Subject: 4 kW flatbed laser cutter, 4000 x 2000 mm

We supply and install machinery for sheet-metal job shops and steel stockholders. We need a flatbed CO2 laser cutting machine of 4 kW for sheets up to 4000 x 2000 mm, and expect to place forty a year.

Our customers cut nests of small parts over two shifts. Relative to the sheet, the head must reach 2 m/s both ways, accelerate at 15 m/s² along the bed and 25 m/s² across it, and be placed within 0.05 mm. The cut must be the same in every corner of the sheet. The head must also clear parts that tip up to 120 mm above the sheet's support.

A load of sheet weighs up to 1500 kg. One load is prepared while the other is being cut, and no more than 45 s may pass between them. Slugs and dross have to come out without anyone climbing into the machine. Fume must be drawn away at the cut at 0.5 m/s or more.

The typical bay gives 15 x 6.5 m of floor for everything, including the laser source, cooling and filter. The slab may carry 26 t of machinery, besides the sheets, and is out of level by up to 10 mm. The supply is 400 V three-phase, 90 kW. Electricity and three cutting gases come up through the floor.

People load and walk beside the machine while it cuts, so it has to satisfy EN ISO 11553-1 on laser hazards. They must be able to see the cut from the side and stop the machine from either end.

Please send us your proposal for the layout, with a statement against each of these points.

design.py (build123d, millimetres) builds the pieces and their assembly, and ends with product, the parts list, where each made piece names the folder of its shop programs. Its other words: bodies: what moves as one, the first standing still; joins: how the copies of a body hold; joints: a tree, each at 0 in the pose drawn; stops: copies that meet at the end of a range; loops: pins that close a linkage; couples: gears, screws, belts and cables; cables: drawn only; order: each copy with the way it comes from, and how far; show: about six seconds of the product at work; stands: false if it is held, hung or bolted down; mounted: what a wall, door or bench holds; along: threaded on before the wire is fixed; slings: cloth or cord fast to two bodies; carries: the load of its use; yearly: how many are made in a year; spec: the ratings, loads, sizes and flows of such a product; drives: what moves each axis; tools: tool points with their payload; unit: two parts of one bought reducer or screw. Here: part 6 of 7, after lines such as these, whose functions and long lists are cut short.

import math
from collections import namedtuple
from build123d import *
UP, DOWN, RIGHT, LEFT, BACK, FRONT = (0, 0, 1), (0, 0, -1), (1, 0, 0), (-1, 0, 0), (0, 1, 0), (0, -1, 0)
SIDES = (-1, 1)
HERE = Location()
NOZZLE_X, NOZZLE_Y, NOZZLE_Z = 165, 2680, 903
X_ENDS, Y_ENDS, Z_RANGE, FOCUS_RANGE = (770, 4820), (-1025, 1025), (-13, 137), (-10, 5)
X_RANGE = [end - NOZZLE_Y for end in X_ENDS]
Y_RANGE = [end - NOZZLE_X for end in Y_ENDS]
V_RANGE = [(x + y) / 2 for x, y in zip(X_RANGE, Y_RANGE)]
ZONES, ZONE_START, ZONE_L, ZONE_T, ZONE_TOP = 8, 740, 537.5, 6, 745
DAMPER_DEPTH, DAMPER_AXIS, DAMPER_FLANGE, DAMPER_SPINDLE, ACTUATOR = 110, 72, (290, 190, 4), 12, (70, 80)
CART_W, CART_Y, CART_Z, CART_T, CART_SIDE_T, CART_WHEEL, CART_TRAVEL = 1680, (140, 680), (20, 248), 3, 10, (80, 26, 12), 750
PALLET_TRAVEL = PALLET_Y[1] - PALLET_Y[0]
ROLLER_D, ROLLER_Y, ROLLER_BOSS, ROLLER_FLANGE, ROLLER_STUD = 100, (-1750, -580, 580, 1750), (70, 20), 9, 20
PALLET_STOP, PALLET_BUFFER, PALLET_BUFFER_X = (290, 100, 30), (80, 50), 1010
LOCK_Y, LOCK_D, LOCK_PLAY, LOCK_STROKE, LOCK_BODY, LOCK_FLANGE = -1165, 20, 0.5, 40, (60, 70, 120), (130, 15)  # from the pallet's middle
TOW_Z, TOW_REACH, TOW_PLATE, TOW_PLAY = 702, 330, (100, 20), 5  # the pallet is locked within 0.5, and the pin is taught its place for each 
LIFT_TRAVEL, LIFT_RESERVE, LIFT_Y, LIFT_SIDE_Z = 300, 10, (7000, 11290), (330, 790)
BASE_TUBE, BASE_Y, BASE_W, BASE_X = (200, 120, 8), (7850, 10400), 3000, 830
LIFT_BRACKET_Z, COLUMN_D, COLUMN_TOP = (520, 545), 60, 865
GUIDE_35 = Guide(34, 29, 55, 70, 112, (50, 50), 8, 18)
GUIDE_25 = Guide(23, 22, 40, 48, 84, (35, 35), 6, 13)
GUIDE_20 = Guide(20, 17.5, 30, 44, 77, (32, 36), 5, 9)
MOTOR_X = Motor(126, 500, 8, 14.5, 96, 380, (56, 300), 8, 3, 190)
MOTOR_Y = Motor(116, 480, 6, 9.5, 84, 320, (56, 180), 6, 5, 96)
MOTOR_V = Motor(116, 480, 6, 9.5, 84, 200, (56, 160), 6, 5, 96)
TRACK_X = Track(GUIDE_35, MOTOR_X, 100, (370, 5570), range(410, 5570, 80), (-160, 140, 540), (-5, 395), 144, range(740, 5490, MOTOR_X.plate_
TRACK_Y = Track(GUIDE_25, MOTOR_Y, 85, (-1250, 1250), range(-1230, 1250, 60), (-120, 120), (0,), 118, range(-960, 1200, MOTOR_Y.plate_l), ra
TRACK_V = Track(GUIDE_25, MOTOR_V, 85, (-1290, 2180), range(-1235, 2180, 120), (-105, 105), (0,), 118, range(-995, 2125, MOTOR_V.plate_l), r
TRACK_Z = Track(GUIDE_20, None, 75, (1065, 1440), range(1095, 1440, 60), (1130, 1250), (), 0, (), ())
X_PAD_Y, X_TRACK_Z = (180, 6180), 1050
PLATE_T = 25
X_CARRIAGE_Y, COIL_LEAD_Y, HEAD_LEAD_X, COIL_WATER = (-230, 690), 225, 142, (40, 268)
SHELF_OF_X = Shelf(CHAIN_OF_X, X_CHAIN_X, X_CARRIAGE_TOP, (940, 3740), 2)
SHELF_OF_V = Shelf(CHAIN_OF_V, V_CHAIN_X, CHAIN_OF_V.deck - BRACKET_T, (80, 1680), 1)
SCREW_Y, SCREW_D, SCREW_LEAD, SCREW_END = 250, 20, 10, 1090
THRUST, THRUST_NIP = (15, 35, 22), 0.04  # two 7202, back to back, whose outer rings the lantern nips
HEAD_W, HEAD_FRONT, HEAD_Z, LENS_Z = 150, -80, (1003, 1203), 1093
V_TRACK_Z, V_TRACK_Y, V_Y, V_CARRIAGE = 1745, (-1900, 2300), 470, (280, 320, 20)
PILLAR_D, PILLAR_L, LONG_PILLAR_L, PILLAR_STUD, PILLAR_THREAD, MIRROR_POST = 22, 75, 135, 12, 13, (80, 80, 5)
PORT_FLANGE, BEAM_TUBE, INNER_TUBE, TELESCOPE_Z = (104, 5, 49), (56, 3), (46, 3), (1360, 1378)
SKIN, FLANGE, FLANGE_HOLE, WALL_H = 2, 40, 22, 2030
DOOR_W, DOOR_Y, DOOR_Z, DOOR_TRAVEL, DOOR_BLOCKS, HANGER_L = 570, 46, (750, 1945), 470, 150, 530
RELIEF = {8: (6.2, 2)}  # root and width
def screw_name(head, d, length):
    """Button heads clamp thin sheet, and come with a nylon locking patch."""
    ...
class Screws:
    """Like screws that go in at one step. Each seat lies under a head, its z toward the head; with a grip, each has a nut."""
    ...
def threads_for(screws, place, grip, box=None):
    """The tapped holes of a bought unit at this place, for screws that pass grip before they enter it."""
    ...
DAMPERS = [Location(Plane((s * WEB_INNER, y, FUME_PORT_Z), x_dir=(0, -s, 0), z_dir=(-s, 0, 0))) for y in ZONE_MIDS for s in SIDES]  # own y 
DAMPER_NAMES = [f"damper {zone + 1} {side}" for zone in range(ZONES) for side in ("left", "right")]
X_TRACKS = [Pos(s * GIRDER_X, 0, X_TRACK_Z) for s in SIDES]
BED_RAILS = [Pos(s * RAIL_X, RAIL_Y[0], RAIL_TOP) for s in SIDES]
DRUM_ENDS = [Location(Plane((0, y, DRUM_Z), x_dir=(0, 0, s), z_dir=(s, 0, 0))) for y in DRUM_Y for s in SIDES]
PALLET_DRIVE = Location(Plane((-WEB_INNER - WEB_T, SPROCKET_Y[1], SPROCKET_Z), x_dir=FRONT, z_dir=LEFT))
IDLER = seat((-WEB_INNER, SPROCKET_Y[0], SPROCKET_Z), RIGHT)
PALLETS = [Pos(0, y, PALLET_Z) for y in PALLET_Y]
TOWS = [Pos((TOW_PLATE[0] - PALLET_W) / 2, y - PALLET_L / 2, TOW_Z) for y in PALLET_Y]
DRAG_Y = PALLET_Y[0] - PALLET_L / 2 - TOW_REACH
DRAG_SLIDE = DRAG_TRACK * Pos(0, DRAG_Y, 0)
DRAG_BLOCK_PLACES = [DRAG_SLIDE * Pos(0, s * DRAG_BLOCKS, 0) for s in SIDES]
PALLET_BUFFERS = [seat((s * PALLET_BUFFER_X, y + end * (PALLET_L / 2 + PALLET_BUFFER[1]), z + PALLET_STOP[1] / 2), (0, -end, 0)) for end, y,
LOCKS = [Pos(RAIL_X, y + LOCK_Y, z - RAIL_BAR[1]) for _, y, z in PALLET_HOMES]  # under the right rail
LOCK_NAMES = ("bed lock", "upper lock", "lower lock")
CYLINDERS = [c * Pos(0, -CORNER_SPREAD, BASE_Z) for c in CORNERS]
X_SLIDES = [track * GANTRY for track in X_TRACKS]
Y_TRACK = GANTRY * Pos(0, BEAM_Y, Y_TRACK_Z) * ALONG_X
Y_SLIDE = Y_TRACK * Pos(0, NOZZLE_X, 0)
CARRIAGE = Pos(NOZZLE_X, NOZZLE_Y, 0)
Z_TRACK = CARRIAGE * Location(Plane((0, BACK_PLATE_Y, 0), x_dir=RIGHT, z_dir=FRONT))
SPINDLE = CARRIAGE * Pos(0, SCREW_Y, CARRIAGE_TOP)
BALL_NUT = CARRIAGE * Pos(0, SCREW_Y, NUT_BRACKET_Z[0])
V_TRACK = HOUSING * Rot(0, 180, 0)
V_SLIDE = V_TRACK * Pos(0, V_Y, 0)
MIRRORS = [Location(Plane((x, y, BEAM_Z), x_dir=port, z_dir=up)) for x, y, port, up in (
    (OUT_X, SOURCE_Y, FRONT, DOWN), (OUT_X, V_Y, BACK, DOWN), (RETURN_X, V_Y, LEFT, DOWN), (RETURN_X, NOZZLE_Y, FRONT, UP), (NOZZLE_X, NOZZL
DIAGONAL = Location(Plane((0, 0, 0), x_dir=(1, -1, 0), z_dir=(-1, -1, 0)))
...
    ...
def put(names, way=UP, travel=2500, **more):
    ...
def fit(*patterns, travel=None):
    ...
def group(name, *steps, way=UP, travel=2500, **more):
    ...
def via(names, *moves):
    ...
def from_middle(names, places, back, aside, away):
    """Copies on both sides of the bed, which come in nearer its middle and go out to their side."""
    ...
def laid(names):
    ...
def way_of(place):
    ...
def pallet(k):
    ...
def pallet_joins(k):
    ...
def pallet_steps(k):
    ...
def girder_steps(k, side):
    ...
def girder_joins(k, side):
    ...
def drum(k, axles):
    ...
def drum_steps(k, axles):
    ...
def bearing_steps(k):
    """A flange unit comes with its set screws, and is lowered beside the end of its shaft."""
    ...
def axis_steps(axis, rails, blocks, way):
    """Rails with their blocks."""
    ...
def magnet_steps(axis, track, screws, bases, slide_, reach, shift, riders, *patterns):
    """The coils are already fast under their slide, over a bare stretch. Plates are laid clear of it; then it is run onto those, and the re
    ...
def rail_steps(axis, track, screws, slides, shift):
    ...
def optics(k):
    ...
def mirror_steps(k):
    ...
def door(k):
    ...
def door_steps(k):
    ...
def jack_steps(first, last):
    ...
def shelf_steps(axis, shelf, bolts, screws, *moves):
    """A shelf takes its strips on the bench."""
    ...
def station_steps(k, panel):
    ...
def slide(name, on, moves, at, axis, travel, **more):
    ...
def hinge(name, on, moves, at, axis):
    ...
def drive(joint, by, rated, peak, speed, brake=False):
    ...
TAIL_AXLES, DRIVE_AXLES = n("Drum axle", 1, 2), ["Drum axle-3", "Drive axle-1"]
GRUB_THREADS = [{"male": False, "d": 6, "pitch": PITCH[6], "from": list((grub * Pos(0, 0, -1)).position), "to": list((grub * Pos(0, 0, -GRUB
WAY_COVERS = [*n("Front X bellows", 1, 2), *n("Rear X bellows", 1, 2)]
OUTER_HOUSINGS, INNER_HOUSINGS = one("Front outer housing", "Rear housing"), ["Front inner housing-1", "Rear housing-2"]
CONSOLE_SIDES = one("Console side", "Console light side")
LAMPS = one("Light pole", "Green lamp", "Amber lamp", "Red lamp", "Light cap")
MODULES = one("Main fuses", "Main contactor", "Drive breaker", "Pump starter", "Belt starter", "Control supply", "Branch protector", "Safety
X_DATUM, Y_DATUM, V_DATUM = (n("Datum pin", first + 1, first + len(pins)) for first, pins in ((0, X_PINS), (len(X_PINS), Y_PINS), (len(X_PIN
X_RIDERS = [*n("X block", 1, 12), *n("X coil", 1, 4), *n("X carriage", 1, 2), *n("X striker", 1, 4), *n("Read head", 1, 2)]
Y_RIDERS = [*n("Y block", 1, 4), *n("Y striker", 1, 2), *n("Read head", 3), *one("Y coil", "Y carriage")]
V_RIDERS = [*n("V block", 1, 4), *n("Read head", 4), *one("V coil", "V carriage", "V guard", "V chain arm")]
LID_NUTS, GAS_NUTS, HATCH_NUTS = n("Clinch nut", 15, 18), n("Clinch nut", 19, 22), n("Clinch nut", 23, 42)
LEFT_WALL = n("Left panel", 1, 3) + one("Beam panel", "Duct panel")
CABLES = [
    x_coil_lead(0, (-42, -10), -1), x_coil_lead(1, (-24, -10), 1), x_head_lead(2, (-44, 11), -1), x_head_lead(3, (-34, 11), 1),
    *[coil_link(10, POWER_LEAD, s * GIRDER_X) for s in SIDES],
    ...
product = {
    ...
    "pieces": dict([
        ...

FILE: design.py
        made("Nut plate", STEEL, ZINC),
        made("Levelling pad", FREE_STEEL, ZINC),
        made("Jack pad", STEEL, ZINC),
        ("Levelling bolt", {"bought": "ISO4017 M20x120"}),
        ("Lock nut M20", {"bought": "ISO4032 M20"}),
        made("Drum tube", STEEL, DARK_GREY),
        made("Drum disc", STEEL, DARK_GREY),
        made("Drum axle", S355, DARK_GREY),
        made("Drive axle", S355, DARK_GREY),
        bought("Parallel key", "parallel key DIN 6885 A 12x8x160", "steel", "steel", 120),
        bought("Scrap belt", "apron chain: hinged steel conveyor belt 1630 wide, 40 pitch, with side chains", "steel", "blackened steel", 280e3),
        bought("Belt sprocket", "weld-on sprocket for 40 pitch conveyor chain, 12 teeth, 50 bore", STEEL, BLACKENED, 3000),
        made("Cart shell", STEEL, DARK_GREY),
        made("Cart side", STEEL, DARK_GREY),
        bought("Cart wheel", "stud track roller 80 mm, M12", "steel", "steel", 950, [male(CART_WHEEL[2], 0, -CART_SIDE_T)]),
        bought("Bearing housing", FLANGE_UNIT, "cast iron", DARK_GREY, 1400),
        bought("Bearing insert", FLANGE_UNIT, "steel", "steel", 500, GRUB_THREADS),
        ("Set screw", {"bought": "ISO4026 M6x8"}),
        bought("Conveyor gearmotor", CONVEYOR_MOTOR, "cast iron", MOTOR_BLUE, 28e3),
        bought("Conveyor output shaft", CONVEYOR_MOTOR, "steel", "steel", 2300),
        bought("Pallet gearmotor", PALLET_MOTOR, "cast iron", MOTOR_BLUE, 42e3),
        bought("Pallet output shaft", PALLET_MOTOR, "steel", "steel", 2300),
        made("Sprocket shaft", C45, BLACKENED),
        made("Shaft washer", STEEL, ZINC),
        bought("Drive sprocket", "sprocket 16B-1, 19 teeth, 40 bore with keyway", "steel", BLACKENED, 3600),
        bought("Idler sprocket", "idler sprocket 16B-1, 19 teeth, with 40 bronze bush", "steel", BLACKENED, 3500),
        made("Idler axle", C45, BLACKENED),
        bought("Roller chain", PALLET_CHAIN, "steel", BLACKENED, 37e3),
        bought("Drag link", PALLET_CHAIN, "steel", BLACKENED, 400),
        bought("Drag rail", guide(20), "steel", "steel", 14.7e3),
        bought("Drag block", guide(20), "steel", "steel", 300, tapped_top(GUIDE_20, GUIDE_20)),
        made("Drag plate", S355, ZINC),
        made("Drag pin", S355, ZINC),
        made("Pallet stop", STEEL, FRAME_GREY),
        bought("Pallet buffer", "cellular polyurethane buffer 80 x 50 on a steel base, M10, 400 J", "TPU", "#d8b040 rubber", 320, threads_for(BED_BUFFER_SCREWS, PALLET_BUFFERS[0], PALLET_STOP[2], 100)),
        bought("Pallet lock", PALLET_LOCK, "steel", BLACK_PAINT, 2200),
        bought("Lock bolt", PALLET_LOCK, "steel", "steel", 350),
        made("Lock lug", S355, FRAME_GREY),
        made("Chute", STEEL, BLACK_PAINT),
        bought("Gate sensor", "photoelectric sensor 24 V on a bracket, range 3000, for what stands up from the sheet", "aluminium", BLACK_PAINT, 1800),
        bought("Pallet switch", "photoelectric proximity switch 24 V, range 300, with swivel optics", "PBT-GF30", BLACK_PLASTIC, 90),
        made("Pallet side", STEEL, FRAME_GREY),
        made("Pallet end", STEEL, FRAME_GREY),
        made("Bearer", STEEL, BLACK_PAINT),
        made("Comb", STEEL, FRAME_GREY),
        made("Slat", STEEL, BLACKENED),
        made("Slat retainer", STEEL, FRAME_GREY),
        made("Roller boss", STEEL, FRAME_GREY),
        bought("Roller shim", "pack of shim rings 20.5 x 50, in leaves of 0.5", "steel", "steel", 45),
        bought("Track roller", "flanged stud track roller 100 mm, M20", "steel", "steel", 3200, [male(20, 0, -ROLLER_STUD)]),
        made("Tow spacer", STEEL, FRAME_GREY),
        made("Tow plate", STEEL, FRAME_GREY),
        bought("Sheet", "mirror-polished stainless steel sheet 2500 x 1250 x 2, the work", STAINLESS, "chrome", 47e3, prop=True),
        made("Corner plate", STEEL, FRAME_GREY),
        made("Base cross tube", STEEL, FRAME_GREY),
        made("Base long tube", STEEL, FRAME_GREY),
        made("Shuttle foot", STEEL, FRAME_GREY),
        made("Column foot", S355, BLACKENED),
        made("Guide column", "hardened shaft steel", "steel"),
        bought("Cylinder barrel", LIFT_CYLINDER, "steel", BLACK_PAINT, 9000),
        bought("Piston rod", LIFT_CYLINDER, "steel", "chrome", 3500, threads_for(ROD_SCREWS, CYLINDERS[0], PLATE_T, 700)),
        bought("Power pack", "hydraulic power pack 400 V 5.5 kW, 160 bar, with four-way flow divider and lowering valve", "steel", MOTOR_BLUE, 130e3),
        made("Lift side", STEEL, LIGHT_GREY),
        made("Lift rail", S355, LIGHT_GREY),
        made("Lift beam", STEEL, FRAME_GREY),
        made("Lift bracket", STEEL, LIGHT_GREY),
        made("Lift gusset", STEEL, LIGHT_GREY),
        made("Guide bush", "phosphor bronze", "bronze"),
        bought("X rail", guide(35), "steel", "steel", 32.8e3),
        bought("X block", guide(35), "steel", "steel", 1450, tapped_top(GUIDE_35, GUIDE_35)),
        bought("X magnet plate", X_MOTOR, "steel", "nickel", 6000),
        bought("X coil", X_MOTOR, "steel", BLACK_PAINT, 9500, tapped_top(MOTOR_X, GUIDE_35)),
        bought("X scale", ENCODER, "steel", "stainless steel", 1900),
        bought("Y rail", guide(25), "steel", "steel", 8000),
        bought("Y block", guide(25), "steel", "steel", 510, tapped_top(GUIDE_25, GUIDE_25)),
        bought("Y magnet plate", Y_MOTOR, "steel", "nickel", 3600),
        bought("Y coil", Y_MOTOR, "steel", BLACK_PAINT, 5200, tapped_top(MOTOR_Y, GUIDE_25)),
        bought("Y scale", ENCODER, "steel", "stainless steel", 200),
        bought("V rail", guide(25), "steel", "steel", 11.1e3),
        bought("V block", guide(25), "steel", "steel", 510, tapped_top(GUIDE_25, GUIDE_25)),
        bought("V magnet plate", V_MOTOR, "steel", "nickel", 3600),
        bought("V coil", V_MOTOR, "steel", BLACK_PAINT, 3200, tapped_top(MOTOR_V, GUIDE_25)),
        bought("V scale", ENCODER, "steel", "stainless steel", 270),
        bought("Read head", ENCODER, "aluminium", BLACK_PAINT, 60, threads_for(X_HEAD_SCREWS, READ_HEADS[0], 19, 100)),
        ("Datum pin", {"bought": "ISO2338 6x16"}),
        ("Foot dowel", {"bought": "ISO2338 10x40"}),
        bought("X buffer", "hydraulic safety shock absorber M33, 50 stroke, 620 J, in a foot mount", "steel", BLACKENED, 2300),
        bought("Y buffer", "hydraulic safety shock absorber M25, 25 stroke, 200 J, in a foot mount", "steel", BLACKENED, 1600),
        made("X striker", C45, BLACKENED),
        made("Y striker", C45, BLACKENED),
        bought("Z buffer", "self-adhesive polyurethane bumper 40 x 20 x 10", "TPU", "black rubber", 10),
        bought("V buffer", "end buffer for size 25 guides, polyurethane on a steel block", "steel", BLACK_PLASTIC, 870),
        made("X carriage", ALU, ANODISED),
        made("Beam foot", ALU, FRAME_GREY),
        made("Gantry beam", ALU, FRAME_GREY),
        made("Y track pad", ALU, FRAME_GREY),
        made("Y cover end", ALU_SHEET, FRAME_GREY),
        made("Gantry cover", ALU_SHEET, WHITE),
        made("Gantry lid", ALU_SHEET, WHITE),
        bought("Gantry lamp", PILOT_LAMP, "PC", "#a81820 plastic", 25, [male(22.3, 0, -20, 1.5)]),
        bought("Lamp nut", PILOT_LAMP, "PA6", BLACK_PLASTIC, 2, [{**male(22.3, 0, 6, 1.5), "male": False}]),
        made("Left cover bracket", ALU_SHEET, WHITE),
        made("Right cover bracket", ALU_SHEET, WHITE),

        made("Cover rib", ALU_SHEET, WHITE),
        made("Carriage cover", ALU_SHEET, SLATE),
        made("Chain tray", STAINLESS, "stainless steel"),
        made("Chain arm", STEEL, ZINC),
        made("Front chain trough", STEEL, FRAME_GREY),
        made("Rear chain trough", STEEL, FRAME_GREY),
        made("X chain shelf", STEEL, FRAME_GREY),
        made("X glide strip", GLIDE_PE, GREY_PLASTIC),
        made("Stand foot", ALU, FRAME_GREY),
        made("Stand tube", ALU, FRAME_GREY),
        made("Stand head", ALU, FRAME_GREY),
        bought("Front X bellows", "pleated way cover 350 wide, 110 pleats 25 deep, 330 shut, 4540 drawn out", "fabric", BLACK_FABRIC, 3500),
        bought("Rear X bellows", "pleated way cover 350 wide, 131 pleats 25 deep, 395 shut, 5400 drawn out", "fabric", BLACK_FABRIC, 4500),
        bought("Left Y bellows", "pleated way cover 292 wide, 76 pleats 20 deep, 228 shut, 2370 drawn out, left", "fabric", BLACK_FABRIC, 1500),
        bought("Right Y bellows", "pleated way cover 292 wide, 76 pleats 20 deep, 228 shut, 2370 drawn out, right", "fabric", BLACK_FABRIC, 1500),
        bought("X cable chain", "energy chain 110 x 50, R195", "PA6-GF30", BLACK_PLASTIC, 7500),
        bought("Y cable chain", "energy chain 180 x 50, R140", "PA6-GF30", BLACK_PLASTIC, 4200),
        made("Y carriage", ALU, ANODISED),
        made("Back plate", ALU, ANODISED),
        made("Cheek", ALU, ANODISED),
        made("Lantern", ALU, ANODISED),
        bought("Thrust bearing outer", THRUST_PAIR, "steel", "steel", 55),
        bought("Thrust bearing inner", THRUST_PAIR, "steel", "steel", 40),
        bought("Thrust shim", "laminated shim ring 28 x 35, in leaves of 0.025", "steel", "steel", 1.4),
        bought("Ball screw", BALL_SCREW, "steel", "steel", 850, [male(15, 35, THRUST[2], 1)]),
        bought("Ball nut", BALL_SCREW, "steel", "steel", 430),
        bought("Bearing lock nut", "precision lock nut M15x1", "steel", BLACKENED, 22, [{**male(15, 0, 10, 1), "male": False}]),
        bought("Coupling", "metal bellows coupling with clamp hubs, 12 and 19 bore, 15 N m", "aluminium", "aluminium", 130),
        bought("Z motor", Z_MOTOR, "aluminium", BLACK_PAINT, 2600),
        bought("Z rotor", Z_MOTOR, "steel", "steel", 900),
        bought("Z rail", guide(20), "steel", "steel", 830),
        bought("Z block", guide(20), "steel", "steel", 300, tapped_top(GUIDE_20, GUIDE_20)),
        made("Z slide", ALU, ANODISED),
        made("Nut bracket", ALU, ANODISED),
        bought("Cutting head", CUTTING_HEAD, "aluminium", "aluminium", 8700, threads_for(FLANGE_SCREWS[3], CARRIAGE, PORT_FLANGE[1])),
        bought("Lens cartridge", CUTTING_HEAD, "brass", "brass", 260),
        bought("Nozzle", CUTTING_HEAD, "copper", "copper", 40),
        made("Head cover", ALU_SHEET, ORANGE),
        made("Hood", ALU_SHEET, ORANGE),
        made("Hood end", ALU_SHEET, ORANGE),
        made("Motor cap", ALU_SHEET, ORANGE),
        made("Cap side", ALU_SHEET, ORANGE),
        made("Chain bracket", STEEL, ZINC),
        made("Distribution board", "FR4", "green"),
        bought("Board spacer", "spacer sleeve 6 x 3.2 x 8", "brass", "nickel", 1.4),
        made("Front outer housing", STEEL, HOUSING_GREY),
        made("Front inner housing", STEEL, HOUSING_GREY),
        made("Rear housing", STEEL, HOUSING_GREY),
        made("Seam strip", SHEET_STEEL, HOUSING_GREY),
        made("V track plate", STEEL, HOUSING_GREY),
        made("Closing plate", STEEL, HOUSING_GREY),
        made("Post", STEEL, HOUSING_GREY),
        made("Post foot", STEEL, HOUSING_GREY),
        made("Post tie", STEEL, HOUSING_GREY),
        made("Tie plate", STEEL, HOUSING_GREY),
        made("Rear post", STEEL, HOUSING_GREY),
        made("Rear post foot", STEEL, HOUSING_GREY),
        made("Post gusset", STEEL, HOUSING_GREY),
        made("Wall tie", STEEL, HOUSING_GREY),
        made("V carriage", ALU, ANODISED),
        made("V guard", ALU_SHEET, WHITE),
        made("V chain arm", STEEL, ZINC),
        made("V chain tray", STEEL, HOUSING_GREY),
        made("V chain shelf", STEEL, HOUSING_GREY),
        made("V glide strip", GLIDE_PE, GREY_PLASTIC),
        bought("V cable chain", "energy chain 60 x 30, R105", "PA6-GF30", BLACK_PLASTIC, 1600),
        made("Wire anchor", STEEL, HOUSING_GREY),
        made("Long pillar", ALU, ANODISED, threads=[male(8, -RELIEF[8][1], -PILLAR_STUD)]),
        made("Mirror pillar", ALU, ANODISED, threads=[male(8, -RELIEF[8][1], -PILLAR_STUD)]),
        made("Mirror block", ALU, BLACK_ANODISED),
        bought("Mirror", "water-cooled copper mirror 70 mm in a three-screw adjusting mount", "copper", "copper", 1300),
        made("Tube flange", ALU, BLACK_ANODISED),
        made("Head flange", ALU, BLACK_ANODISED),
        made("Source tube", ALU, BLACK_ANODISED),
        made("Outer tube", ALU, BLACK_ANODISED),
        made("Inner tube", ALU, BLACK_ANODISED),
        bought("Port bellows", "beam bellows 100 mm, 145 long, with flange, cuff and hose clip", "fabric", BLACK_FABRIC, 220),
        bought("Source bellows", "beam bellows 100 mm, 5200 drawn out", "fabric", BLACK_FABRIC, 2400),
        bought("Return bellows", "beam bellows 100 mm, 4000 drawn out", "fabric", BLACK_FABRIC, 1800),
        bought("Gantry bellows", "beam bellows 100 mm, 2500 drawn out", "fabric", BLACK_FABRIC, 1200),
        made("Left panel", SHEET_STEEL, LIGHT_GREY),
        made("Beam panel", SHEET_STEEL, LIGHT_GREY),
        made("Duct panel", SHEET_STEEL, LIGHT_GREY),
        made("Wall hatch", SHEET_STEEL, LIGHT_GREY),
        made("Right panel", SHEET_STEEL, WHITE),
        made("Console partition", SHEET_STEEL, LIGHT_GREY),
        made("Partition", SHEET_STEEL, LIGHT_GREY),
        made("End panel", SHEET_STEEL, LIGHT_GREY),
        made("Rear panel", SHEET_STEEL, LIGHT_GREY),
        made("Rear left panel", SHEET_STEEL, LIGHT_GREY),
        made("Rear right panel", SHEET_STEEL, LIGHT_GREY),
        made("Rear low panel", SHEET_STEEL, LIGHT_GREY),
        made("Mullion", SHEET_STEEL, LIGHT_GREY),
        bought("Stop station", STOP_STATION, "PC", YELLOW, 400, threads_for(STATION_SCREWS, STATIONS[0], SKIN, 200)),
        bought("Station stop button", STOP_STATION, "PA6", "red plastic", 30),
        bought("Safety scanner", "safety laser scanner 24 V 7 W, two channels, 5.5 m protective field", "aluminium", YELLOW, 1200, threads_for(SCANNER_SCREWS, SCANNERS[0], SKIN, 200)),
        made("Front panel", SHEET_STEEL, WHITE),
        made("Sill panel", SHEET_STEEL, WHITE),
        made("Door", SHEET_STEEL, WHITE),
        made("Rear pane", "PC", "clear"),
        made("Pane frame", SHEET_STEEL, LIGHT_GREY),
        made("Side pane", "PC", "clear"),
        made("Front pane", "PC", "clear"),
        made("Left front rail", SHEET_STEEL, LIGHT_GREY),
        made("Left middle rail", SHEET_STEEL, LIGHT_GREY),
        made("Left rear rail", SHEET_STEEL, LIGHT_GREY),
        made("Front wall cap", SHEET_STEEL, WHITE),
        made("Middle wall cap", SHEET_STEEL, WHITE),
        made("Rear wall cap", SHEET_STEEL, WHITE),
        made("Cap splice", STEEL, ZINC),
        made("Corner gusset", SHEET_STEEL, WHITE),
        made("Header", STEEL, WHITE),
        bought("Door rail", guide(20), "steel", "steel", 2000),
        bought("Door block", guide(20), "steel", "steel", 300, tapped_top(GUIDE_20, GUIDE_20)),
        bought("Door stop", "rail end stop 36 x 30 x 24", "acetal (POM)", BLACK_PLASTIC, 35),
        bought("Door switch", DOOR_LOCK, "PBT-GF30", BLACK_PLASTIC, 220),
        bought("Door key", "coded key for a guard-locking safety switch", "stainless steel 304", "stainless steel", 70, threads_for(DOOR_KEY_SCREWS[0], DOOR_KEYS[0], 3)),
        made("Door strip", SHEET_STEEL, WHITE),
        made("Door hanger", SHEET_STEEL, WHITE),
        bought("Handle", "bow handle 140 mm, M6", "aluminium", "aluminium", 120, threads_for(HANDLE_SCREWS[0], HANDLES[0], SKIN)),
        made("Strut", STEEL, LIGHT_GREY),
        made("Gas cabinet", SHEET_STEEL, WHITE),
        made("Cabinet wall", SHEET_STEEL, WHITE),
        made("Cabinet roof", SHEET_STEEL, WHITE),
        made("Gas hatch", SHEET_STEEL, WHITE),
        bought("Gas valves", "cutting gas manifold, three 24 V valves and proportional regulator 0.5 to 25 bar", "brass", "brass", 9000, threads_for(GAS_SCREWS, GAS_VALVES, SKIN)),
        made("Console front", SHEET_STEEL, LIGHT_GREY),
        made("Console back", SHEET_STEEL, LIGHT_GREY),
        bought("Cable entry", "split cable entry frame 300 x 140 with rubber grommets that clamp each cable", "PA6", BLACK_PLASTIC, 450),
        bought("Earth lug", "earth ring terminal M8 for 35 mm2", "copper", "tin", 15),
        bought("Console lug", "earth ring terminal M6 for 35 mm2", "copper", "tin", 13),
        bought("Wall lug", "earth ring terminal M6 for 35 mm2", "copper", "tin", 13),
        made("Console side", SHEET_STEEL, LIGHT_GREY),
        made("Console light side", SHEET_STEEL, LIGHT_GREY),
        made("Console lid", SHEET_STEEL, LIGHT_GREY),
        made("Service cover", SHEET_STEEL, LIGHT_GREY),
        bought("Fan tray", "filter fan tray 24 V 30 W, three fans, 230 m3/h", "ABS", BLACK_PLASTIC, 1300, threads_for(FAN_SCREWS, FAN_PLACE, SKIN)),
        ("Clinch nut", {"bought": "CLINCH M5"}),
        bought("CNC panel", "CNC with 10.4 inch screen, keyboard, drive bus, I/O bus and laser interface, 24 V 90 W", "aluminium", DARK_GREY, 7000),
        bought("Stop button", STOP, "PA6", "red plastic", 60, [male(22.3, 0, -20, 1.5)]),
        bought("Button nut", STOP, "PA6", BLACK_PLASTIC, 2, [{**male(22.3, 0, 6, 1.5), "male": False}]),
        bought("Servo amplifier", "servo amplifier 560 V DC, 80 A peak, with brake output, safe stop 1, safe torque off and a dynamic brake that shorts the motor when power fails", "aluminium", YELLOW, 5500),
        bought("Drive supply", "regenerative drive supply 400 V 30 kW", "aluminium", YELLOW, 7000),
        bought("Main switch", "enclosed load-break switch 400 V 160 A, with rear cable glands and a handle that takes a padlock", "PC", LIGHT_GREY, 3200, threads_for(ISOLATOR_SCREWS, MAIN_SWITCH, 3)),
        bought("Main fuses", "NH00 fuse switch, three poles, 400 V, with 100 A gG fuses and earth terminals", "PA6", DARK_GREY, 1100),
        bought("Main contactor", "contactor, three poles, 400 V 110 A, 24 V coil, with mirror contacts", "PA6", DARK_GREY, 1700),
        bought("Drive breaker", "circuit breaker, three poles, 400 V 63 A", "PA6", LIGHT_GREY, 450),
        bought("Pump starter", "motor starter with breaker, 400 V 5.5 kW, 24 V coil", "PA6", DARK_GREY, 700),
        bought("Belt starter", "motor starter with breaker, 400 V 0.37 kW, 24 V coil", "PA6", DARK_GREY, 600),
        bought("Control supply", "power supply 400 V to 24 V 20 A, with input fuses and a 1 s buffer", "aluminium", "aluminium", 1300),
        bought("Branch protector", "electronic circuit breaker 24 V, eight channels of 2 to 6 A", "PA6", LIGHT_GREY, 200),
        bought("Safety relay", "configurable two-channel safety relay 24 V, six inputs, instant and delayed outputs", "PA6", YELLOW, 300),
        bought("IO module", "CNC bus I/O 24 V, 48 inputs, 40 outputs limited to 2 A, 16 analogue channels", "PA6", LIGHT_GREY, 700),
        bought("Pallet amplifier", "servo amplifier 560 V DC, 15 A peak, with brake output and safe torque off", "aluminium", YELLOW, 1800),
        bought("Focus driver", "servo driver 24 V, 3 A peak, with encoder input", "aluminium", DARK_GREY, 300),
        bought("Light pole", STACK, "aluminium", "white plastic", 600),
        bought("Green lamp", STACK, "PC", "#157a55 plastic", 80),
        bought("Amber lamp", STACK, "PC", "#e8741e plastic", 80),
        bought("Red lamp", STACK, "PC", "#a81820 plastic", 80),
        bought("Light cap", STACK, "PC", "white plastic", 40),
        made("Stand leg", STEEL, FRAME_GREY),
        made("Stand sole", STEEL, FRAME_GREY),
        made("Stand bearer", STEEL, FRAME_GREY),
        made("Stand brace", STEEL, FRAME_GREY),
        bought("Resonator", "CO2 laser resonator 4 kW, fast axial flow, with shutter and polariser, 55 kVA", "steel", "#85847a paint", 1150e3, threads_for(FLANGE_SCREWS[1], HERE, PORT_FLANGE[1])),
        bought("Chiller", CHILLER, "steel", WHITE, 650e3),
        bought("Chiller grille", CHILLER, "aluminium", DARK_GREY, 10e3),
        bought("Chiller fan", CHILLER, "steel", DARK_GREY, 15e3),
        bought("Dust collector", FILTER, "steel", LIGHT_GREY, 980e3),
        bought("Filter door", FILTER, "steel", "#77767a paint", 30e3),
        bought("Fume duct", "spiral duct 315 mm with three bends and flange", "galvanised steel DX51D", ZINC, 32e3),
        *[(screw_name(head, d, length), {"bought": f"{'ISO4762' if head == 'Cap' else 'ISO7380'} M{d}x{length}"}) for head, d, length in Screws.seats_of],
        ("Nut M6", {"bought": "ISO4032 M6"}),
    ]),
    "bodies": {
        "frame": [],
        "gantry": body("gantry", X_RIDERS, n("Beam foot", 1, 2), n("Foot dowel", 1, 4), n("Y cover end", 1, 2), n("Y rail", 1, 2), Y_DATUM, n("Y buffer", 1, 2), n("Y magnet plate", 1, len(TRACK_Y.plates)),
                       n("Cover rib", 1, 4), n("Carriage cover", 1, 2), optics(3), LID_NUTS,
                       one("Gantry beam", "Y track pad", "Y scale", "Gantry cover", "Gantry lid", "Gantry lamp", "Lamp nut", "Left cover bracket", "Right cover bracket", "Chain tray", "Chain arm",
                           "Stand foot", "Stand tube", "Stand head", "Return bellows", "Left Y bellows", "Right Y bellows", "Y cable chain", "Gantry bellows")),
        "carriage": body("carriage", Y_RIDERS, n("Cheek", 1, 2), n("Z buffer", 1, 2), n("Z rail", 1, 2), n("Hood end", 1, 2), n("Cap side", 1, 2), n("Board spacer", 1, 4), optics(4), n("Tube flange", 2),
                         one("Back plate", "Lantern", "Thrust bearing outer", "Thrust shim", "Z motor", "Head cover", "Hood", "Motor cap", "Chain bracket", "Distribution board", "Outer tube")),
        "Z screw": one("Z rotor", "Coupling", "Ball screw", "Thrust bearing inner", "Bearing lock nut"),
        "Z slide": body("Z slide", n("Z block", 1, 4), one("Head flange", "Z slide", "Nut bracket", "Ball nut", "Cutting head", "Nozzle", "Inner tube")),
        "lens": one("Lens cartridge"),
        "V slide": body("V slide", V_RIDERS, optics(1), optics(2)),
        "drag link": body("drag link", n("Drag block", 1, 2), one("Drag plate", "Drag pin", "Drag link")),
        "pallet A": body("pallet A", pallet(0), one("Sheet")),
        "lift": body("lift", n("Lift side", 1, 2), n("Lift rail", 1, 4), n("Lift beam", 1, 3), n("Lift bracket", 1, 4), n("Lift gusset", 1, 8), n("Guide bush", 1, 4), n("Piston rod", 1, 4),
                     n("Pallet stop", 3, 6), n("Pallet buffer", 3, 6), n("Pallet lock", 2, 3)),
        "pallet B": body("pallet B", pallet(1)),
        "pallet sprocket": body("pallet sprocket", n("Parallel key", 2), n("Shaft washer", 2), one("Pallet output shaft", "Sprocket shaft", "Drive sprocket")),
        "idler": one("Idler sprocket"),
        "drive drum": body("drive drum", drum(1, DRIVE_AXLES), n("Bearing insert", 3), n("Set screw", 5, 6), one("Parallel key", "Conveyor output shaft", "Shaft washer")),
        "tail drum": [*drum(0, TAIL_AXLES), *n("Bearing insert", 1, 2), *n("Set screw", 1, 4)],
        "left door": body("left door", door(0)),
        "right door": body("right door", door(1)),
        "scrap cart": body("scrap cart", one("Cart shell"), n("Cart side", 1, 2), n("Cart wheel", 1, 4), n("Handle", 3, 4)),
        **{name: n("Lock bolt", k + 1) for k, name in enumerate(LOCK_NAMES)},
        **{name: n("Damper blade", k + 1) for k, name in enumerate(DAMPER_NAMES)},
    },
    # Welds are MAG in steel and TIG in aluminium. Scales and the Z buffers stick by their own tape. Panes are bonded with 3 mm of elastic polyurethane, which isn't drawn
    "joins": [
        *girder_joins(0, "Left"), *girder_joins(1, "Right"), *weld(one("Scrap trough"), ["Cross tube-9", "Cross duct-1"]),
        *[j for side in n("Conveyor side", 1, 2) for j in weld([side], n("Cross tube", 1, 9))],
        *weld(n("Conveyor side", 1, 2), n("Belt strip", 1, 4)), *weld(one("Left inner web"), n("Chain strip", 1, 2)), *weld(one("Bulkhead"), one("Door guide")), *weld(one("Drag plate"), one("Drag pin")),
        *join("rests", n("Levelling bolt", 1, 30), n("Levelling pad", 1, 14) + n("Jack pad", 1, 16)), *weld(n("Zone wall", 1, 9), n("Cross tube", 1, 9)),
        *weld(n("Belt sprocket", 1, 4), TAIL_AXLES + DRIVE_AXLES), *weld(one("Cart shell"), n("Cart side", 1, 2)), *join("press", n("Guide column", 1, 4), n("Column foot", 1, 4)),
        *join("press", X_DATUM, n("Track pad", 1, 2)), *join("press", Y_DATUM, one("Y track pad")), *join("press", V_DATUM, one("V track plate")), *join("press", n("Foot dowel", 1, 4), n("X carriage", 1, 2)),
        *weld(n("Drum tube", 1, 2), n("Drum disc", 1, 4)), *weld(n("Drum disc", 1, 4), TAIL_AXLES + DRIVE_AXLES),
        *pallet_joins(0), *pallet_joins(1), *join("rests", one("Sheet"), n("Slat", 2, 26, 6)),
        *[j for s in (0, 2) for j in weld(n("Base cross tube", 1, 2), n("Corner plate", s + 1, s + 2))],
        *[j for tube in n("Base cross tube", 1, 2) for j in weld([tube], n("Base long tube", 1, 2))], *weld(one("Base cross tube"), n("Shuttle foot", 1, 2)),
        *weld(n("Lift side", 1, 2), n("Lift rail", 1, 4)), *weld(n("Lift side", 1, 2), n("Lift bracket", 1, 4)), *weld(n("Lift side", 1, 2), n("Lift gusset", 1, 8)),
        *weld([f"Lift rail-{k}" for k in (1, 3, 2, 4)], n("Pallet stop", 3, 6)), *weld(n("Lift bracket", 1, 4), n("Lift gusset", 1, 8)), *[j for side in n("Lift side", 1, 2) for j in weld([side], n("Lift beam", 1, 3))],
        *join("glue", n("X scale", 1, 2) + one("Y scale", "V scale"), n("Track pad", 1, 2) + one("Y track pad", "V track plate")),
        *weld(one("Gantry beam"), n("Beam foot", 1, 2) + one("Y track pad")), *weld(one("Y track pad"), n("Y cover end", 1, 2)),
        *weld(one("Gantry cover"), one("Left cover bracket", "Right cover bracket")), *weld(one("Left cover bracket", "Right cover bracket"), n("Cover rib", 1, 4)),
        *weld(one("Stand tube"), one("Stand foot", "Stand head")),
        *weld(one("Hood"), n("Hood end", 1, 2) + one("Motor cap")), *weld(one("Motor cap"), n("Cap side", 1, 2)),
        *join("clamp", one("Coupling"), one("Ball screw", "Z rotor")),
        *weld(OUTER_HOUSINGS, INNER_HOUSINGS), *weld([OUTER_HOUSINGS[0], INNER_HOUSINGS[0]], n("Rear housing", 1, 2)), *weld(OUTER_HOUSINGS + INNER_HOUSINGS, one("V track plate")),
        *weld(n("Rear housing", 1, 2), one("Closing plate")), *weld(OUTER_HOUSINGS, n("Post", 1, 4)), *weld(OUTER_HOUSINGS[:1], one("Wall tie")), *weld(OUTER_HOUSINGS[1:], n("Wall tie", 2, 4)),
        *weld(one("Front chain trough"), one("Rear chain trough")), *weld(n("Post", 1, 4), n("Post foot", 1, 4)), *weld(n("Post", 2, 4), n("Post tie", 1, 3)), *weld(n("Post tie", 1, 3), n("Tie plate", 1, 3)),
        *weld(one("Rear post"), one("Rear post foot", "Closing plate", "Post gusset")), *weld(one("Post gusset"), one("Closing plate")), *weld(one("V track plate", "Closing plate"), n("Wire anchor", 1, 2)),
        *weld(n("Tube flange", 1, 2) + one("Head flange"), one("Source tube", "Outer tube", "Inner tube")), *join("clamp", one("Port bellows"), one("Source tube")),
        *join("glue", n("Side pane", 1, 5) + n("Front pane", 1, 4), n("Right panel", 1, 5) + n("Front panel", 1, 2) + n("Door", 1, 2)),
        *join("glue", n("Z buffer", 1, 2), one("Back plate")), *weld(one("Door strip", "Mullion"), one("Door", "Rear panel")),
        *join("press", LID_NUTS, one("Gantry cover")), *join("press", GAS_NUTS, one("Gas cabinet")), *join("press", HATCH_NUTS, LEFT_WALL),
        *weld(one("Gas cabinet"), one("Cabinet wall")), *weld(one("Gas cabinet", "Cabinet wall"), one("Cabinet roof")), *weld(one("Console front"), one("Console back") + CONSOLE_SIDES), *weld(one("Console back"), CONSOLE_SIDES),
        *[j for s in (1, 2) for j in weld(n("Stand bearer", s), n("Stand leg", s, s + 2, 2))], *weld(n("Stand brace", 1, 2), n("Stand leg", 1, 4)), *weld(n("Stand sole", 1, 4), n("Stand leg", 1, 4)),
        *join("press", n("Clinch nut", 1, 12), one("Console front")), *join("press", n("Clinch nut", 13, 14), one("Console light side")),
    ],

    "joints": [
        slide("X", "frame", "gantry", (0, NOZZLE_Y, X_TRACK_Z), BACK, X_RANGE),
        slide("Y", "gantry", "carriage", Y_SLIDE.position, RIGHT, Y_RANGE),
        slide("Z", "carriage", "Z slide", BALL_NUT.position, UP, Z_RANGE),
        slide("focus", "Z slide", "lens", (NOZZLE_X, NOZZLE_Y, LENS_Z), UP, FOCUS_RANGE),
        slide("V", "frame", "V slide", V_SLIDE.position, BACK, V_RANGE),
        slide("lift", "frame", "lift", (0, sum(BASE_Y) / 2, LIFT_BRACKET_Z[0]), UP, (0, LIFT_TRAVEL)),
        slide("exchange", "frame", "drag link", DRAG_SLIDE.position, BACK, (0, PALLET_TRAVEL), after={"lift": LIFT_TRAVEL, "Z": Z_RANGE[1], "bed lock": LOCK_STROKE, "lower lock": LOCK_STROKE}),
        # Each pallet runs on the bed and on its own deck of the lift, against buffers at either end, where a bolt locks it. The lift lowers pallet A's notch off the drag pin
        # and sets pallet B's on it. A joint has one base, so pallet A is listed on the frame and pallet B on the lift, and only A is tied to the pin
        slide("pallet A", "frame", "pallet A", PALLETS[0].position, BACK, (0, PALLET_TRAVEL), lifts_off=True),
        slide("pallet B", "lift", "pallet B", PALLETS[1].position, BACK, (-PALLET_TRAVEL, 0), lifts_off=True, after={"upper lock": LOCK_STROKE}),
        *[slide(name, on, name, place.position, DOWN, (0, LOCK_STROKE)) for name, on, place in zip(LOCK_NAMES, ("frame", "lift", "lift"), LOCKS)],
        *[{**hinge(name, "frame", name, (place * Pos(0, 0, DAMPER_AXIS)).position, BACK), "range": [0, 90]} for name, place in zip(DAMPER_NAMES, DAMPERS)],
        slide("scrap cart", "frame", "scrap cart", (0, sum(CART_Y) / 2, CART_WHEEL[0] / 2), FRONT, (0, CART_TRAVEL), loose=True),  # it only stands on the floor, and is wheeled away
        hinge("Z screw", "carriage", "Z screw", SPINDLE.position, UP),
        hinge("pallet sprocket", "frame", "pallet sprocket", PALLET_DRIVE.position, LEFT),
        hinge("idler", "frame", "idler", IDLER.position, LEFT),
        hinge("conveyor", "frame", "drive drum", DRUM_ENDS[2].position, RIGHT),
        hinge("tail drum", "frame", "tail drum", DRUM_ENDS[0].position, RIGHT),
        # The doors run level, and the drag of their blocks' seals keeps them where a hand leaves them
        *[slide(name, "frame", name, track.position, (s, 0, 0), (0, DOOR_TRAVEL), holds_by="hand") for name, track, s in zip(DOOR_NAMES, DOOR_TRACKS, SIDES)],
    ],
    "stops": [{"joint": name, "at": at, "between": [f"Door block-{block_}", f"Door stop-{2 * k + stop}"]}
              for k, name in enumerate(DOOR_NAMES) for at, block_, stop in ((0, 2 * k + 1, 1), (DOOR_TRAVEL, 2 * k + 2, 2))],
    "loops": [{"between": ["pallet A", "drag link"], "type": "slot", "at": [TOWS[0].position.X - TOW_PLATE[0] / 4, DRAG_Y, TOW_Z], "axis": list(RIGHT), "along": list(UP)}],
    "couples": [
        {"follows": "Z screw", "drive": "Z", "ratio": -360 / SCREW_LEAD, "between": one("Ball screw", "Ball nut"), "unit": True},
        {"follows": "pallet sprocket", "drive": "exchange", "between": one("Drive sprocket", "Drag link"), "belt": "Roller chain-1"},
        {"follows": "idler", "drive": "pallet sprocket", "between": one("Idler sprocket", "Drive sprocket"), "belt": "Roller chain-1"},
        {"follows": "tail drum", "drive": "conveyor", "between": n("Belt sprocket", 1, 3, 2), "belt": "Scrap belt-1"},
    ],
    "drives": [
        drive("X", ("X magnet plate-5", "X coil"), 4 * 1800, 4 * 4200, 2000),  # four coils on two tracks, X and U, are listed as one drive
        drive("Y", ("Y magnet plate-3", "Y coil"), 1200, 3000, 2000),
        drive("Z", ("Z motor", "Z rotor"), 1350, 4000, 500, True),
        drive("focus", ("Cutting head", "Lens cartridge"), 60, 120, 20),
        drive("V", ("V magnet plate-4", "V coil"), 450, 1200, 2000),
        drive("lift", ("Cylinder barrel", "Piston rod"), 94000, 125000, 50, True),  # four cylinders are listed as one drive, and the valves on their ports as its brake
        drive("exchange", ("Pallet gearmotor", "Pallet output shaft"), 3700, 6500, 500, True),
        {**drive("pallet B", ("Pallet gearmotor", "Pallet output shaft"), 3700, 6500, 500, True), "with": "exchange"},  # no second motor: the one motor and chain serve both pallets in turn
        drive("conveyor", ("Conveyor gearmotor", "Conveyor output shaft"), 290, 500, 66),
        *[drive(name, n("Pallet lock", k + 1) + n("Lock bolt", k + 1), 200, 300, 40) for k, name in enumerate(LOCK_NAMES)],
        *[drive(name, n("Damper", k + 1) + n("Damper blade", k + 1), 4, 5, 36) for k, name in enumerate(DAMPER_NAMES)],
    ],
    "tools": [{"on": "Nozzle-1", "at": [NOZZLE_X, NOZZLE_Y, NOZZLE_Z], "payload_kg": 0}],  # the head is the tool, and carries nothing
    # The cable chains roll between their two bodies; they are listed with the bellows, as what folds
    "slings": [*[[name, "frame", "gantry"] for name in WAY_COVERS + one("X cable chain")], *[[name, "frame", "V slide"] for name in one("Source bellows", "V cable chain")], ["Return bellows-1", "V slide", "gantry"],
               *[[name, "gantry", "carriage"] for name in one("Left Y bellows", "Right Y bellows", "Y cable chain", "Gantry bellows")]],
    # Rails: 400 V three-phase, 57 A at full load, in 4 x 35 mm2 (110 A) over the main switch to the 100 A main fuses, and on in 35 mm2 cores to the contactor;
    # from there over the 63 A breaker in 4 x 16 mm2 (70 A) to the drive supply, 43 A, and over their own starters to the power pack, 11 A, and the conveyor motor, 1.2 A.
    # 560 V DC, 54 A, from the drive supply over links to six amplifiers. 24 V, 20 A, from the control supply, which is fed ahead of the contactor, to the branch protector.
    # Its channels: CNC 6 A, I/O module 2 x 6 A, safety relay with door locks and scanners 3 A, focus driver 3 A, fans 2 A. Field leads have 0.75 mm2 cores, and each is limited to 2 A by its I/O output.
    # Earth leads run from the main fuses' earth terminals to lugs on the frame, the console and the wall that the mains passes; the wall panels are bare under their seam bolts.
    # Resonator, chiller and dust collector have mains leads of their own, from fused disconnects at the building's wall.
    # Three cutting gases come up through the floor to the valves; so do the resonator's laser gas and the air with which it purges the beam's way.
    # Amplifiers 1 and 2, 80 A peak: X and U, two coils each, 4 x 6 mm2, and their read heads, through the X chain.
    # Amplifier 3: Y coil, 30 A peak, 4 x 4 mm2, and its read head. Amplifier 4: Z motor, 12 A peak, with its 24 V brake in 4 x 1.5 + 2 x 1 mm2, and its encoder.
    # Focus driver: the head's motor and encoder; all these through both chains. Amplifier 5: V coil, 12 A peak, 4 x 1.5 mm2, and its read head, through the V chain.
    # Pallet amplifier: the pallet motor, 5 A, with its brake, and its encoder. A bus cable runs from the CNC along all of them, and carries their safe stop from the safety relay.
    # CNC to resonator: beam on, power, pulse rate and duty out; ready and fault back. CNC to I/O module: a second bus.
    # I/O in: height, crash and pierce signals from the distribution board; pallet switches; gate sensor, read only while a pallet runs in; the sensors of cylinders, locks and dampers;
    # the chiller's flow and temperature, which inhibit the beam. Out: gas valves and regulator, dampers, pallet locks, lift valves, both starters, chiller and dust collector start, stack light, gantry lamp.
    # Safety relay in: the three stop buttons, both door switches, both scanners and the release buttons. At once it shuts the shutter, cuts the discharge, drops the lift's valves, and has the amplifiers
    # brake at full force, which stops X from 2 m/s in 0.1 s and 100 mm; after 0.5 s it gives safe torque off, drops the contactor and frees the doors. A scanner stops only the shuttle's drives.
    # If power fails, the amplifiers short their motors, and the shock absorbers take what is left: 2 x 620 J against the gantry's 760 J at full speed, and 200 J against the carriage's 140 J.
    # Water: two 42 hoses to the resonator, and two 12 hoses to the head with branches to every coil and mirror.
    # The tees in hoses and leads, and the cables' clips, aren't drawn
    "cables": CABLES,
    "order": [
        *group("welded frame", girder_steps(0, "Left"), put(n("Chain strip", 1, 2), RIGHT, 500), put(n("Cross tube", 1, 9) + one("Bulkhead"), RIGHT, 500),
               put(n("Conveyor side", 1, 2)), put(n("Belt strip", 1, 2), RIGHT, 100), put(n("Belt strip", 3, 4), LEFT, 100), *[put(n("Zone wall", k), BACK, 6500) for k in range(1, 10)],
               put(one("Scrap trough"), BACK, 2000), put(one("Cross duct", "Conduit"), RIGHT, 500),
               group("right girder", girder_steps(1, "Right"), way=RIGHT, travel=500), put(n("Floor plate", 1), DOWN, 100), put(n("Floor plate", 2), DOWN, 100),
               from_middle(n("Bed rail", 1, 2), BED_RAILS, (0, 0, 30), 100, (0, 0, 1000)), put(one("Pallet stop"), RIGHT, 500), put(n("Pallet stop", 2), LEFT, 500), put(one("Door guide"), FRONT, 100)),
        *put(n("Lock nut M20", 1, 10)), *put(n("Levelling bolt", 1, 10)), *put(n("Levelling pad", 1, 10), DOWN, 100),
        *drum_steps(0, TAIL_AXLES), *via(["@drum 1"], (0, 220, 0), (0, 0, 1500)), *put(n("Nut plate", 1, 2), UP, 300),
        *drum_steps(1, DRIVE_AXLES), *via(["@drum 2"], (0, 0, 200), (0, -150, 0), (0, 0, 1500)), *put(n("Parallel key", 1), FRONT, 50),
        *[step for k in range(3) for step in bearing_steps(k)],
        *via(one("Conveyor gearmotor", "Conveyor output shaft"), (188, 0, 0), (0, 0, 260), (-320, 0, 0), (0, 0, 1500)), *put(one("Shaft washer"), RIGHT, 100),
        *TAIL_BEARING_SCREWS.steps(80), *DRUM_BEARING_SCREWS.steps(80), *CONVEYOR_DRIVE_SCREWS.steps(260), *fit(AXLE_SCREW), *laid(one("Scrap belt")),
        *put(one("Pallet gearmotor", "Pallet output shaft"), BACK, 500), *fit(PALLET_DRIVE_SCREWS),
        *group("sprocket shaft", put(one("Sprocket shaft")), put(n("Parallel key", 2), way_of(PALLET_DRIVE * Rot(-90, 0, 0)), 50), put(one("Drive sprocket"), LEFT, 300), way=RIGHT, travel=400),
        *put(n("Shaft washer", 2), LEFT, 150), *fit(SHAFT_SCREW),
        *via(one("Drag rail") + n("Drag block", 1, 2), (5, 0, 0), (0, 7000, 0)), *DRAG_RAIL_SCREWS.under_blocks(n("Drag block", 1, 2), DRAG_BLOCK_PLACES, GUIDE_20, 80),
        *group("drag plate", put(one("Drag plate")), put(one("Drag pin"), RIGHT, 100), way=RIGHT, travel=200), *fit(DRAG_BLOCK_SCREWS),
        *put(one("Idler axle"), RIGHT, 200), *fit(IDLER_FLANGE_SCREWS, travel=300), *put(one("Idler sprocket"), RIGHT, 200), *put(n("Shaft washer", 3), RIGHT, 100), *fit(IDLER_SCREW, travel=300),
        *laid(one("Roller chain", "Drag link")), *fit(DRAG_LINK_SCREWS),
        *[step for k, place in enumerate(DAMPERS) for step in via(n("Damper", k + 1) + n("Damper blade", k + 1), Plane(place).z_dir * 170, (0, 0, 1000))], *DAMPER_SCREWS.steps(130),
        *via(one("Pallet lock", "Lock bolt"), (0, 0, -85), (-250, 0, 0), (0, 0, 1000)), *via(BED_LOCK_SCREWS.names, (0, 0, -40), (-250, 0, 0), (0, 0, 1000)),
        *[step for k, s in enumerate(SIDES) for step in via(n("Chute", ZONES * k + 1, ZONES * (k + 1)), (-s * 100, 0, 0), (0, 0, 2500))], *fit(CHUTE_SCREWS),
        *put(one("Gate sensor") + n("Pallet switch", 1, 2), RIGHT, 200), *fit(GATE_SCREWS, SWITCH_SCREWS), *put(n("Pallet buffer", 1, 2), BACK, 50), *fit(BED_BUFFER_SCREWS),
        *put(one("Earth lug"), LEFT, 100), *fit(EARTH_SCREW), group("pallet A", pallet_steps(0))[0], *via(["@pallet A"], (0, 0, 40), (0, 500, 0), (0, 0, 2500)), *put(one("Sheet"), UP, 300),

        *put(X_DATUM, UP, 100), *axis_steps("X", 4, 3, UP), *rail_steps("X", TRACK_X, X_RAIL_SCREWS, X_SLIDES, 140),
        *put(n("X scale", 1, 2) + n("Read head", 1, 2), UP, 200),
        *[step for k in (0, 1) for step in group(f"X carriage {k + 1}", put(n("X carriage", k + 1)), put(n("X coil", 2 * k + 1, 2 * k + 2) + n("X striker", 2 * k + 1, 2 * k + 2), DOWN, 100),
                                                 put(X_COIL_SCREWS.names[8 * k:8 * k + 8] + X_STRIKER_SCREWS.names[6 * k:6 * k + 6], UP, 50), travel=300)], *fit(X_BLOCK_SCREWS, X_HEAD_SCREWS),
        *magnet_steps("X", TRACK_X, X_MAGNET_SCREWS, X_TRACKS, X_SLIDES[0], X_CARRIAGE_Y, 1200, X_RIDERS, X_BLOCK_SCREWS, X_COIL_SCREWS, X_STRIKER_SCREWS, X_HEAD_SCREWS),
        *put(n("X buffer", 1, 4), UP, 100), *fit(X_BUFFER_SCREWS),
        *group("gantry", put(one("Gantry beam")), put(n("Beam foot", 1, 2), DOWN), put(one("Y track pad")), put(n("Y cover end", 1, 2)),
               put(Y_DATUM, UP, 100), axis_steps("Y", 2, 2, UP), rail_steps("Y", TRACK_Y, Y_RAIL_SCREWS, [Y_SLIDE], 110),
               put(["Y scale-1", "Read head-3"], UP, 200),
               group("Y carriage", put(one("Y carriage")), put(one("Y coil") + n("Y striker", 1, 2), DOWN, 100), fit(Y_COIL_SCREWS, Y_STRIKER_SCREWS)), fit(Y_BLOCK_SCREWS, Y_HEAD_SCREWS),
               magnet_steps("Y", TRACK_Y, Y_MAGNET_SCREWS, [Y_TRACK], Y_SLIDE, Y_FACES, -800, Y_RIDERS, Y_BLOCK_SCREWS, Y_COIL_SCREWS, Y_STRIKER_SCREWS, Y_HEAD_SCREWS),
               put(n("Y buffer", 1, 2), UP, 100), fit(Y_BUFFER_SCREWS), put(n("Cheek", 1, 2)), put(one("Back plate"), FRONT), fit(BACK_PLATE_SCREWS, CHEEK_SCREWS), put(n("Z buffer", 1, 2), FRONT, 50),
               put(one("Thrust bearing outer", "Thrust bearing inner"), UP, 300), put(one("Thrust shim"), UP, 300), put(one("Lantern"), UP, 300), fit(LANTERN_SCREWS),
               axis_steps("Z", 2, 2, FRONT), rail_steps("Z", TRACK_Z, Z_RAIL_SCREWS, [Z_TRACK], 80),
               group("Z slide", put(one("Z slide")), put(one("Nut bracket"), BACK, 100), fit(NUT_BRACKET_SCREWS), way=FRONT, travel=300), fit(Z_BLOCK_SCREWS),
               put(one("Ball screw", "Ball nut"), DOWN, 500), fit(BALL_NUT_SCREWS), put(one("Bearing lock nut"), UP, 200), put(one("Coupling"), UP, 200), put(one("Z motor", "Z rotor"), UP, 200), fit(SERVO_SCREWS),
               group("head", put(one("Cutting head", "Lens cartridge", "Nozzle")), group("inner tube", put(one("Head flange")), put(one("Inner tube"), UP, 100), travel=100), fit(FLANGE_SCREWS[3]),
                     way=FRONT, travel=400), fit(HEAD_SCREWS)),
        *fit(FOOT_SCREWS), *put(n("Foot dowel", 1, 4), UP, 50),
        *group("mirror stand", put(one("Stand foot")), put(one("Stand tube")), put(one("Stand head"))), *fit(STAND_SCREWS), *mirror_steps(3),
        *put(optics(4)[:3], FRONT, 200),
        *group("mirror 5", put(n("Mirror block", 5)), put(n("Mirror", 5), way_of(MIRRORS[4] * DIAGONAL), 100), fit(MIRROR_SCREWS[4]),
               group("outer tube", put(n("Tube flange", 2)), put(one("Outer tube"), DOWN, 100), way=DOWN, travel=100), fit(FLANGE_SCREWS[2]), travel=400), *fit(PILLAR_SCREWS[4]),
        *put(n("Board spacer", 1, 4), UP, 100), *put(one("Distribution board"), UP, 300), *fit(BOARD_SCREWS),
        *put(one("Chain tray"), BACK, 400), *fit(TRAY_SCREWS), *put(one("Chain bracket", "Chain arm"), UP, 500), *fit(CHAIN_BRACKET_SCREWS, ARM_SCREWS),
        *put(one("Left Y bellows", "Right Y bellows"), UP, 500), *fit(Y_COVER_GANTRY_SCREWS, Y_COVER_CARRIAGE_SCREWS), *laid(one("Y cable chain")), *fit(*Y_CHAIN_SCREWS),
        *put(one("Gantry bellows"), UP, 300), *fit(*BELLOWS_SCREWS[4:]),
        *put(one("Head cover"), FRONT, 400), *fit(HEAD_COVER_SCREWS),
        *group("hood", put(one("Hood")), put(n("Hood end", 1, 2), DOWN), put(one("Motor cap")), put(n("Cap side", 1, 2)), travel=500), *fit(HOOD_SCREWS),
        *group("gantry cover", put(one("Gantry cover")), put(one("Left cover bracket", "Right cover bracket"), DOWN), put(n("Cover rib", 1, 2), RIGHT, 300), put(n("Cover rib", 3, 4), LEFT, 300),
               put(LID_NUTS, BACK, 20), put(one("Gantry lamp", "Gantry lid"), FRONT, 100), put(one("Lamp nut"), BACK, 50), fit(GANTRY_LID_SCREWS), way=FRONT, travel=800),
        *from_middle(COVER_SCREWS.names, COVER_SCREWS.seats, (0, 0, 30), 250, (0, -800, 0)), *put(WAY_COVERS, UP, 800), *fit(X_COVER_FRAME_SCREWS, X_COVER_GANTRY_SCREWS),
        *put(n("Carriage cover", 1, 2), UP, 200), *fit(CARRIAGE_COVER_SCREWS),

        *group("beam housing", *[put([name]) for name in OUTER_HOUSINGS + INNER_HOUSINGS], put(one("V track plate"), DOWN), put(one("Closing plate"), DOWN), put(n("Post", 1, 4) + n("Wall tie", 1, 4), LEFT, 500),
               put(n("Post foot", 1, 4), DOWN, 100), put(n("Post tie", 1, 3), RIGHT, 300), put(n("Tie plate", 1, 3), RIGHT, 300),
               put(one("Rear post"), DOWN, 300), put(one("Rear post foot", "Post gusset") + n("Wire anchor", 1, 2), DOWN, 500),
               put(n("Seam strip", 1, 4), UP, 100), fit(SEAM_STRIP_SCREWS), jack_steps(1, 8),
               put(V_DATUM, DOWN, 100), axis_steps("V", 2, 2, DOWN), rail_steps("V", TRACK_V, V_RAIL_SCREWS, [V_SLIDE], 110),
               put(n("V buffer", 1, 4), DOWN, 100), put(["V scale-1", "Read head-4"], DOWN, 200), fit(V_BUFFER_SCREWS, travel=300),
               group("V carriage", put(one("V carriage")), put(one("V coil"), UP, 100), put(one("V guard"), RIGHT, 100), put(one("V chain arm"), FRONT, 100), fit(V_COIL_SCREWS, GUARD_SCREWS, V_ARM_SCREWS),
                     way=DOWN, travel=400), fit(V_BLOCK_SCREWS, V_HEAD_SCREWS, travel=300),
               magnet_steps("V", TRACK_V, V_MAGNET_SCREWS, [V_TRACK], V_SLIDE, (-V_CARRIAGE[1], V_CARRIAGE[1] / 2), 900, V_RIDERS, V_BLOCK_SCREWS, V_COIL_SCREWS, V_HEAD_SCREWS, GUARD_SCREWS, V_ARM_SCREWS),
               mirror_steps(0), mirror_steps(1), mirror_steps(2), put(one("V chain tray"), RIGHT, 100), fit(V_TRAY_SCREWS),
               shelf_steps("X", SHELF_OF_X, X_GLIDE_BOLTS, X_SHELF_SCREWS, (500, 0, 0)), way=LEFT, travel=1000),
        *fit(TIE_SCREWS, REAR_POST_SCREWS), group("chain trough", put(one("Front chain trough")), put(one("Rear chain trough")))[0], *via(["@chain trough"], (0, 0, 60), (0, -7000, 0)),
        *fit(TROUGH_SCREWS), *put(one("Source bellows"), DOWN, 150), *put(one("Return bellows"), DOWN, 60), *fit(*BELLOWS_SCREWS[:4]),
        *laid(one("X cable chain", "V cable chain")), *fit(*X_CHAIN_SCREWS, *V_CHAIN_SCREWS), *shelf_steps("V", SHELF_OF_V, V_GLIDE_BOLTS, V_SHELF_SCREWS, (10, 0, 0), (0, 7000, 0)),

        *group("shuttle base", put(n("Corner plate", 1, 4)), put(n("Base cross tube", 1, 2)), put(n("Base long tube", 1, 2) + n("Shuttle foot", 1, 2)), jack_steps(9, 16)),
        *[step for k in range(1, 5) for step in group(f"column {k}", put(n("Column foot", k)), put(n("Guide column", k), UP, 200), travel=100)], *fit(COLUMN_SCREWS),
        *[step for k in range(1, 5) for step in put(n("Cylinder barrel", k) + n("Piston rod", k), UP, 100)],
        *fit(CYLINDER_SCREWS), *put(one("Power pack")),
        *group("lift", put(n("Lift beam", 1, 3)), put(n("Lift side", 1, 2)), put(n("Lift rail", 1, 4), BACK, 4500), put(n("Pallet stop", 3, 6), BACK, 100),
               put(n("Lift bracket", 1, 4)), put(n("Lift gusset", 1, 8), DOWN), put(n("Pallet buffer", 3, 6), FRONT, 50), fit(LIFT_BUFFER_SCREWS),
               *[via(n("Pallet lock", k) + n("Lock bolt", k), (0, 0, -85), (-250, 0, 0)) for k in (2, 3)], via(LIFT_LOCK_SCREWS.names, (0, 0, -40), (-250, 0, 0))),
        *put(n("Guide bush", 1, 4), UP, 500), *fit(BUSH_SCREWS, ROD_SCREWS), *group("pallet B", pallet_steps(1)),

        *[step for k, name in enumerate(LEFT_WALL) for step in group(f"left wall {k + 1}", put([name]), put(HATCH_NUTS[4 * k:4 * k + 4], RIGHT, 20), way=LEFT, travel=500)],
        *put(n("Cable entry", 2), LEFT, 100), *put(one("Wall lug"), RIGHT, 50), *fit(WALL_ENTRY_BOLTS, WALL_BOND_BOLT), *put(n("Wall hatch", 1, 5), LEFT, 100), *fit(HATCH_SCREWS),
        *station_steps(0, "Rear left panel"), *group("rear panel 1", put(one("Rear panel")), put(one("Mullion"), FRONT, 100)), *put(n("Rear panel", 2)), *station_steps(1, "Rear low panel"), *put(one("Rear right panel")),
        *put(n("Rear pane", 1, 2), BACK, 100), *put(n("Pane frame", 1, 2), FRONT, 100), *put(n("Pane frame", 3, 4), BACK, 100), *fit(REAR_PANE_SCREWS, REAR_SEAMS, LEFT_SEAMS),
        *[step for k in range(1, 6) for step in group(f"right panel {k}", put(n("Right panel", k)), put(n("Side pane", k), LEFT, 100), way=RIGHT, travel=500)],
        *group("gas cabinet", put(one("Gas cabinet")), put(one("Cabinet wall"), LEFT, 100), put(one("Cabinet roof")), put(one("Gas valves"), RIGHT, 100), fit(GAS_SCREWS),
               put(GAS_NUTS, -Plane(GAS_HATCH_PLACE).z_dir, 20), put(one("Gas hatch"), way_of(GAS_HATCH_PLACE), 100), fit(GAS_HATCH_SCREWS)), *fit(RIGHT_SEAMS, RIGHT_END_SEAM),
        *group("wall cap", *[put([name]) for name in one("Front wall cap", "Middle wall cap", "Rear wall cap")], put(n("Cap splice", 1, 2), DOWN, 100), fit(SPLICE_SCREWS)),
        *put(one("Corner gusset")), *fit(CAP_SCREWS, GUSSET_SCREWS),
        *put(one("End panel"), FRONT, 300), *put(one("Console partition"), RIGHT, 300), *put(one("Partition"), RIGHT, 300),
        *[step for k in (1, 2) for step in group(f"front panel {k}", put(n("Front panel", k)), put(n("Front pane", k), BACK, 100))],

        *fit(LEFT_END_SEAM, PARTITION_SEAMS, PARTITION_END_SEAM, CABINET_SEAM),
        *[step for name in one("Left front rail", "Left middle rail", "Left rear rail") for step in put([name], UP, 400)], *fit(LEFT_RAIL_SCREWS, WALL_TIE_SCREWS),
        *put(one("Header", "Strut")), *fit(HEADER_SCREWS, HEADER_END_SCREW, STRUT_BOLT, STRUT_SCREW),
        *[step for k in (0, 1) for step in put(n("Door rail", k + 1) + n("Door block", 2 * k + 1, 2 * k + 2), BACK, 100)], *put(n("Door stop", 1, 4) + n("Door switch", 1, 2), BACK, 100),
        *fit(DOOR_RAIL_SCREWS, DOOR_STOP_SCREWS, DOOR_SWITCH_SCREWS), *door_steps(0), *door_steps(1), *put(one("Sill panel"), FRONT, 300), *fit(FRONT_SEAMS),
        *group("console", put(one("Console back")),
               group("console front", put(one("Console front")), put(n("Clinch nut", 1, 8), LEFT, 20), put(n("Clinch nut", 9, 12), DOWN, 20), way=RIGHT, travel=700),
               put(CONSOLE_SIDES[:1], FRONT, 100), put(one("Main switch"), FRONT, 100), fit(ISOLATOR_SCREWS),
               group("light side", put(CONSOLE_SIDES[1:]), put(n("Clinch nut", 13, 14), FRONT, 20), way=BACK, travel=100),
               put(one("Stop button"), RIGHT, 100), put(one("Button nut"), LEFT, 100),
               put(n("Servo amplifier", 1, 5) + one("Drive supply") + MODULES, RIGHT, 700), put(one("Cable entry"), RIGHT, 100), fit(AMPLIFIER_SCREWS, SWITCHGEAR_SCREWS),
               put(one("CNC panel"), RIGHT, 200), put(one("Console lid"), UP, 100), fit(CNC_SCREWS, LID_SCREWS), put(LAMPS, BACK, 100), fit(STACK_SCREWS), way=RIGHT, travel=600),
        *put(one("Console lug"), RIGHT, 50), *fit(BOND_BOLT, CONSOLE_ENTRY_BOLTS),
        *group("service cover", put(one("Service cover")), put(one("Fan tray"), LEFT, 100), fit(FAN_SCREWS), way=RIGHT, travel=200), *fit(SERVICE_SCREWS),
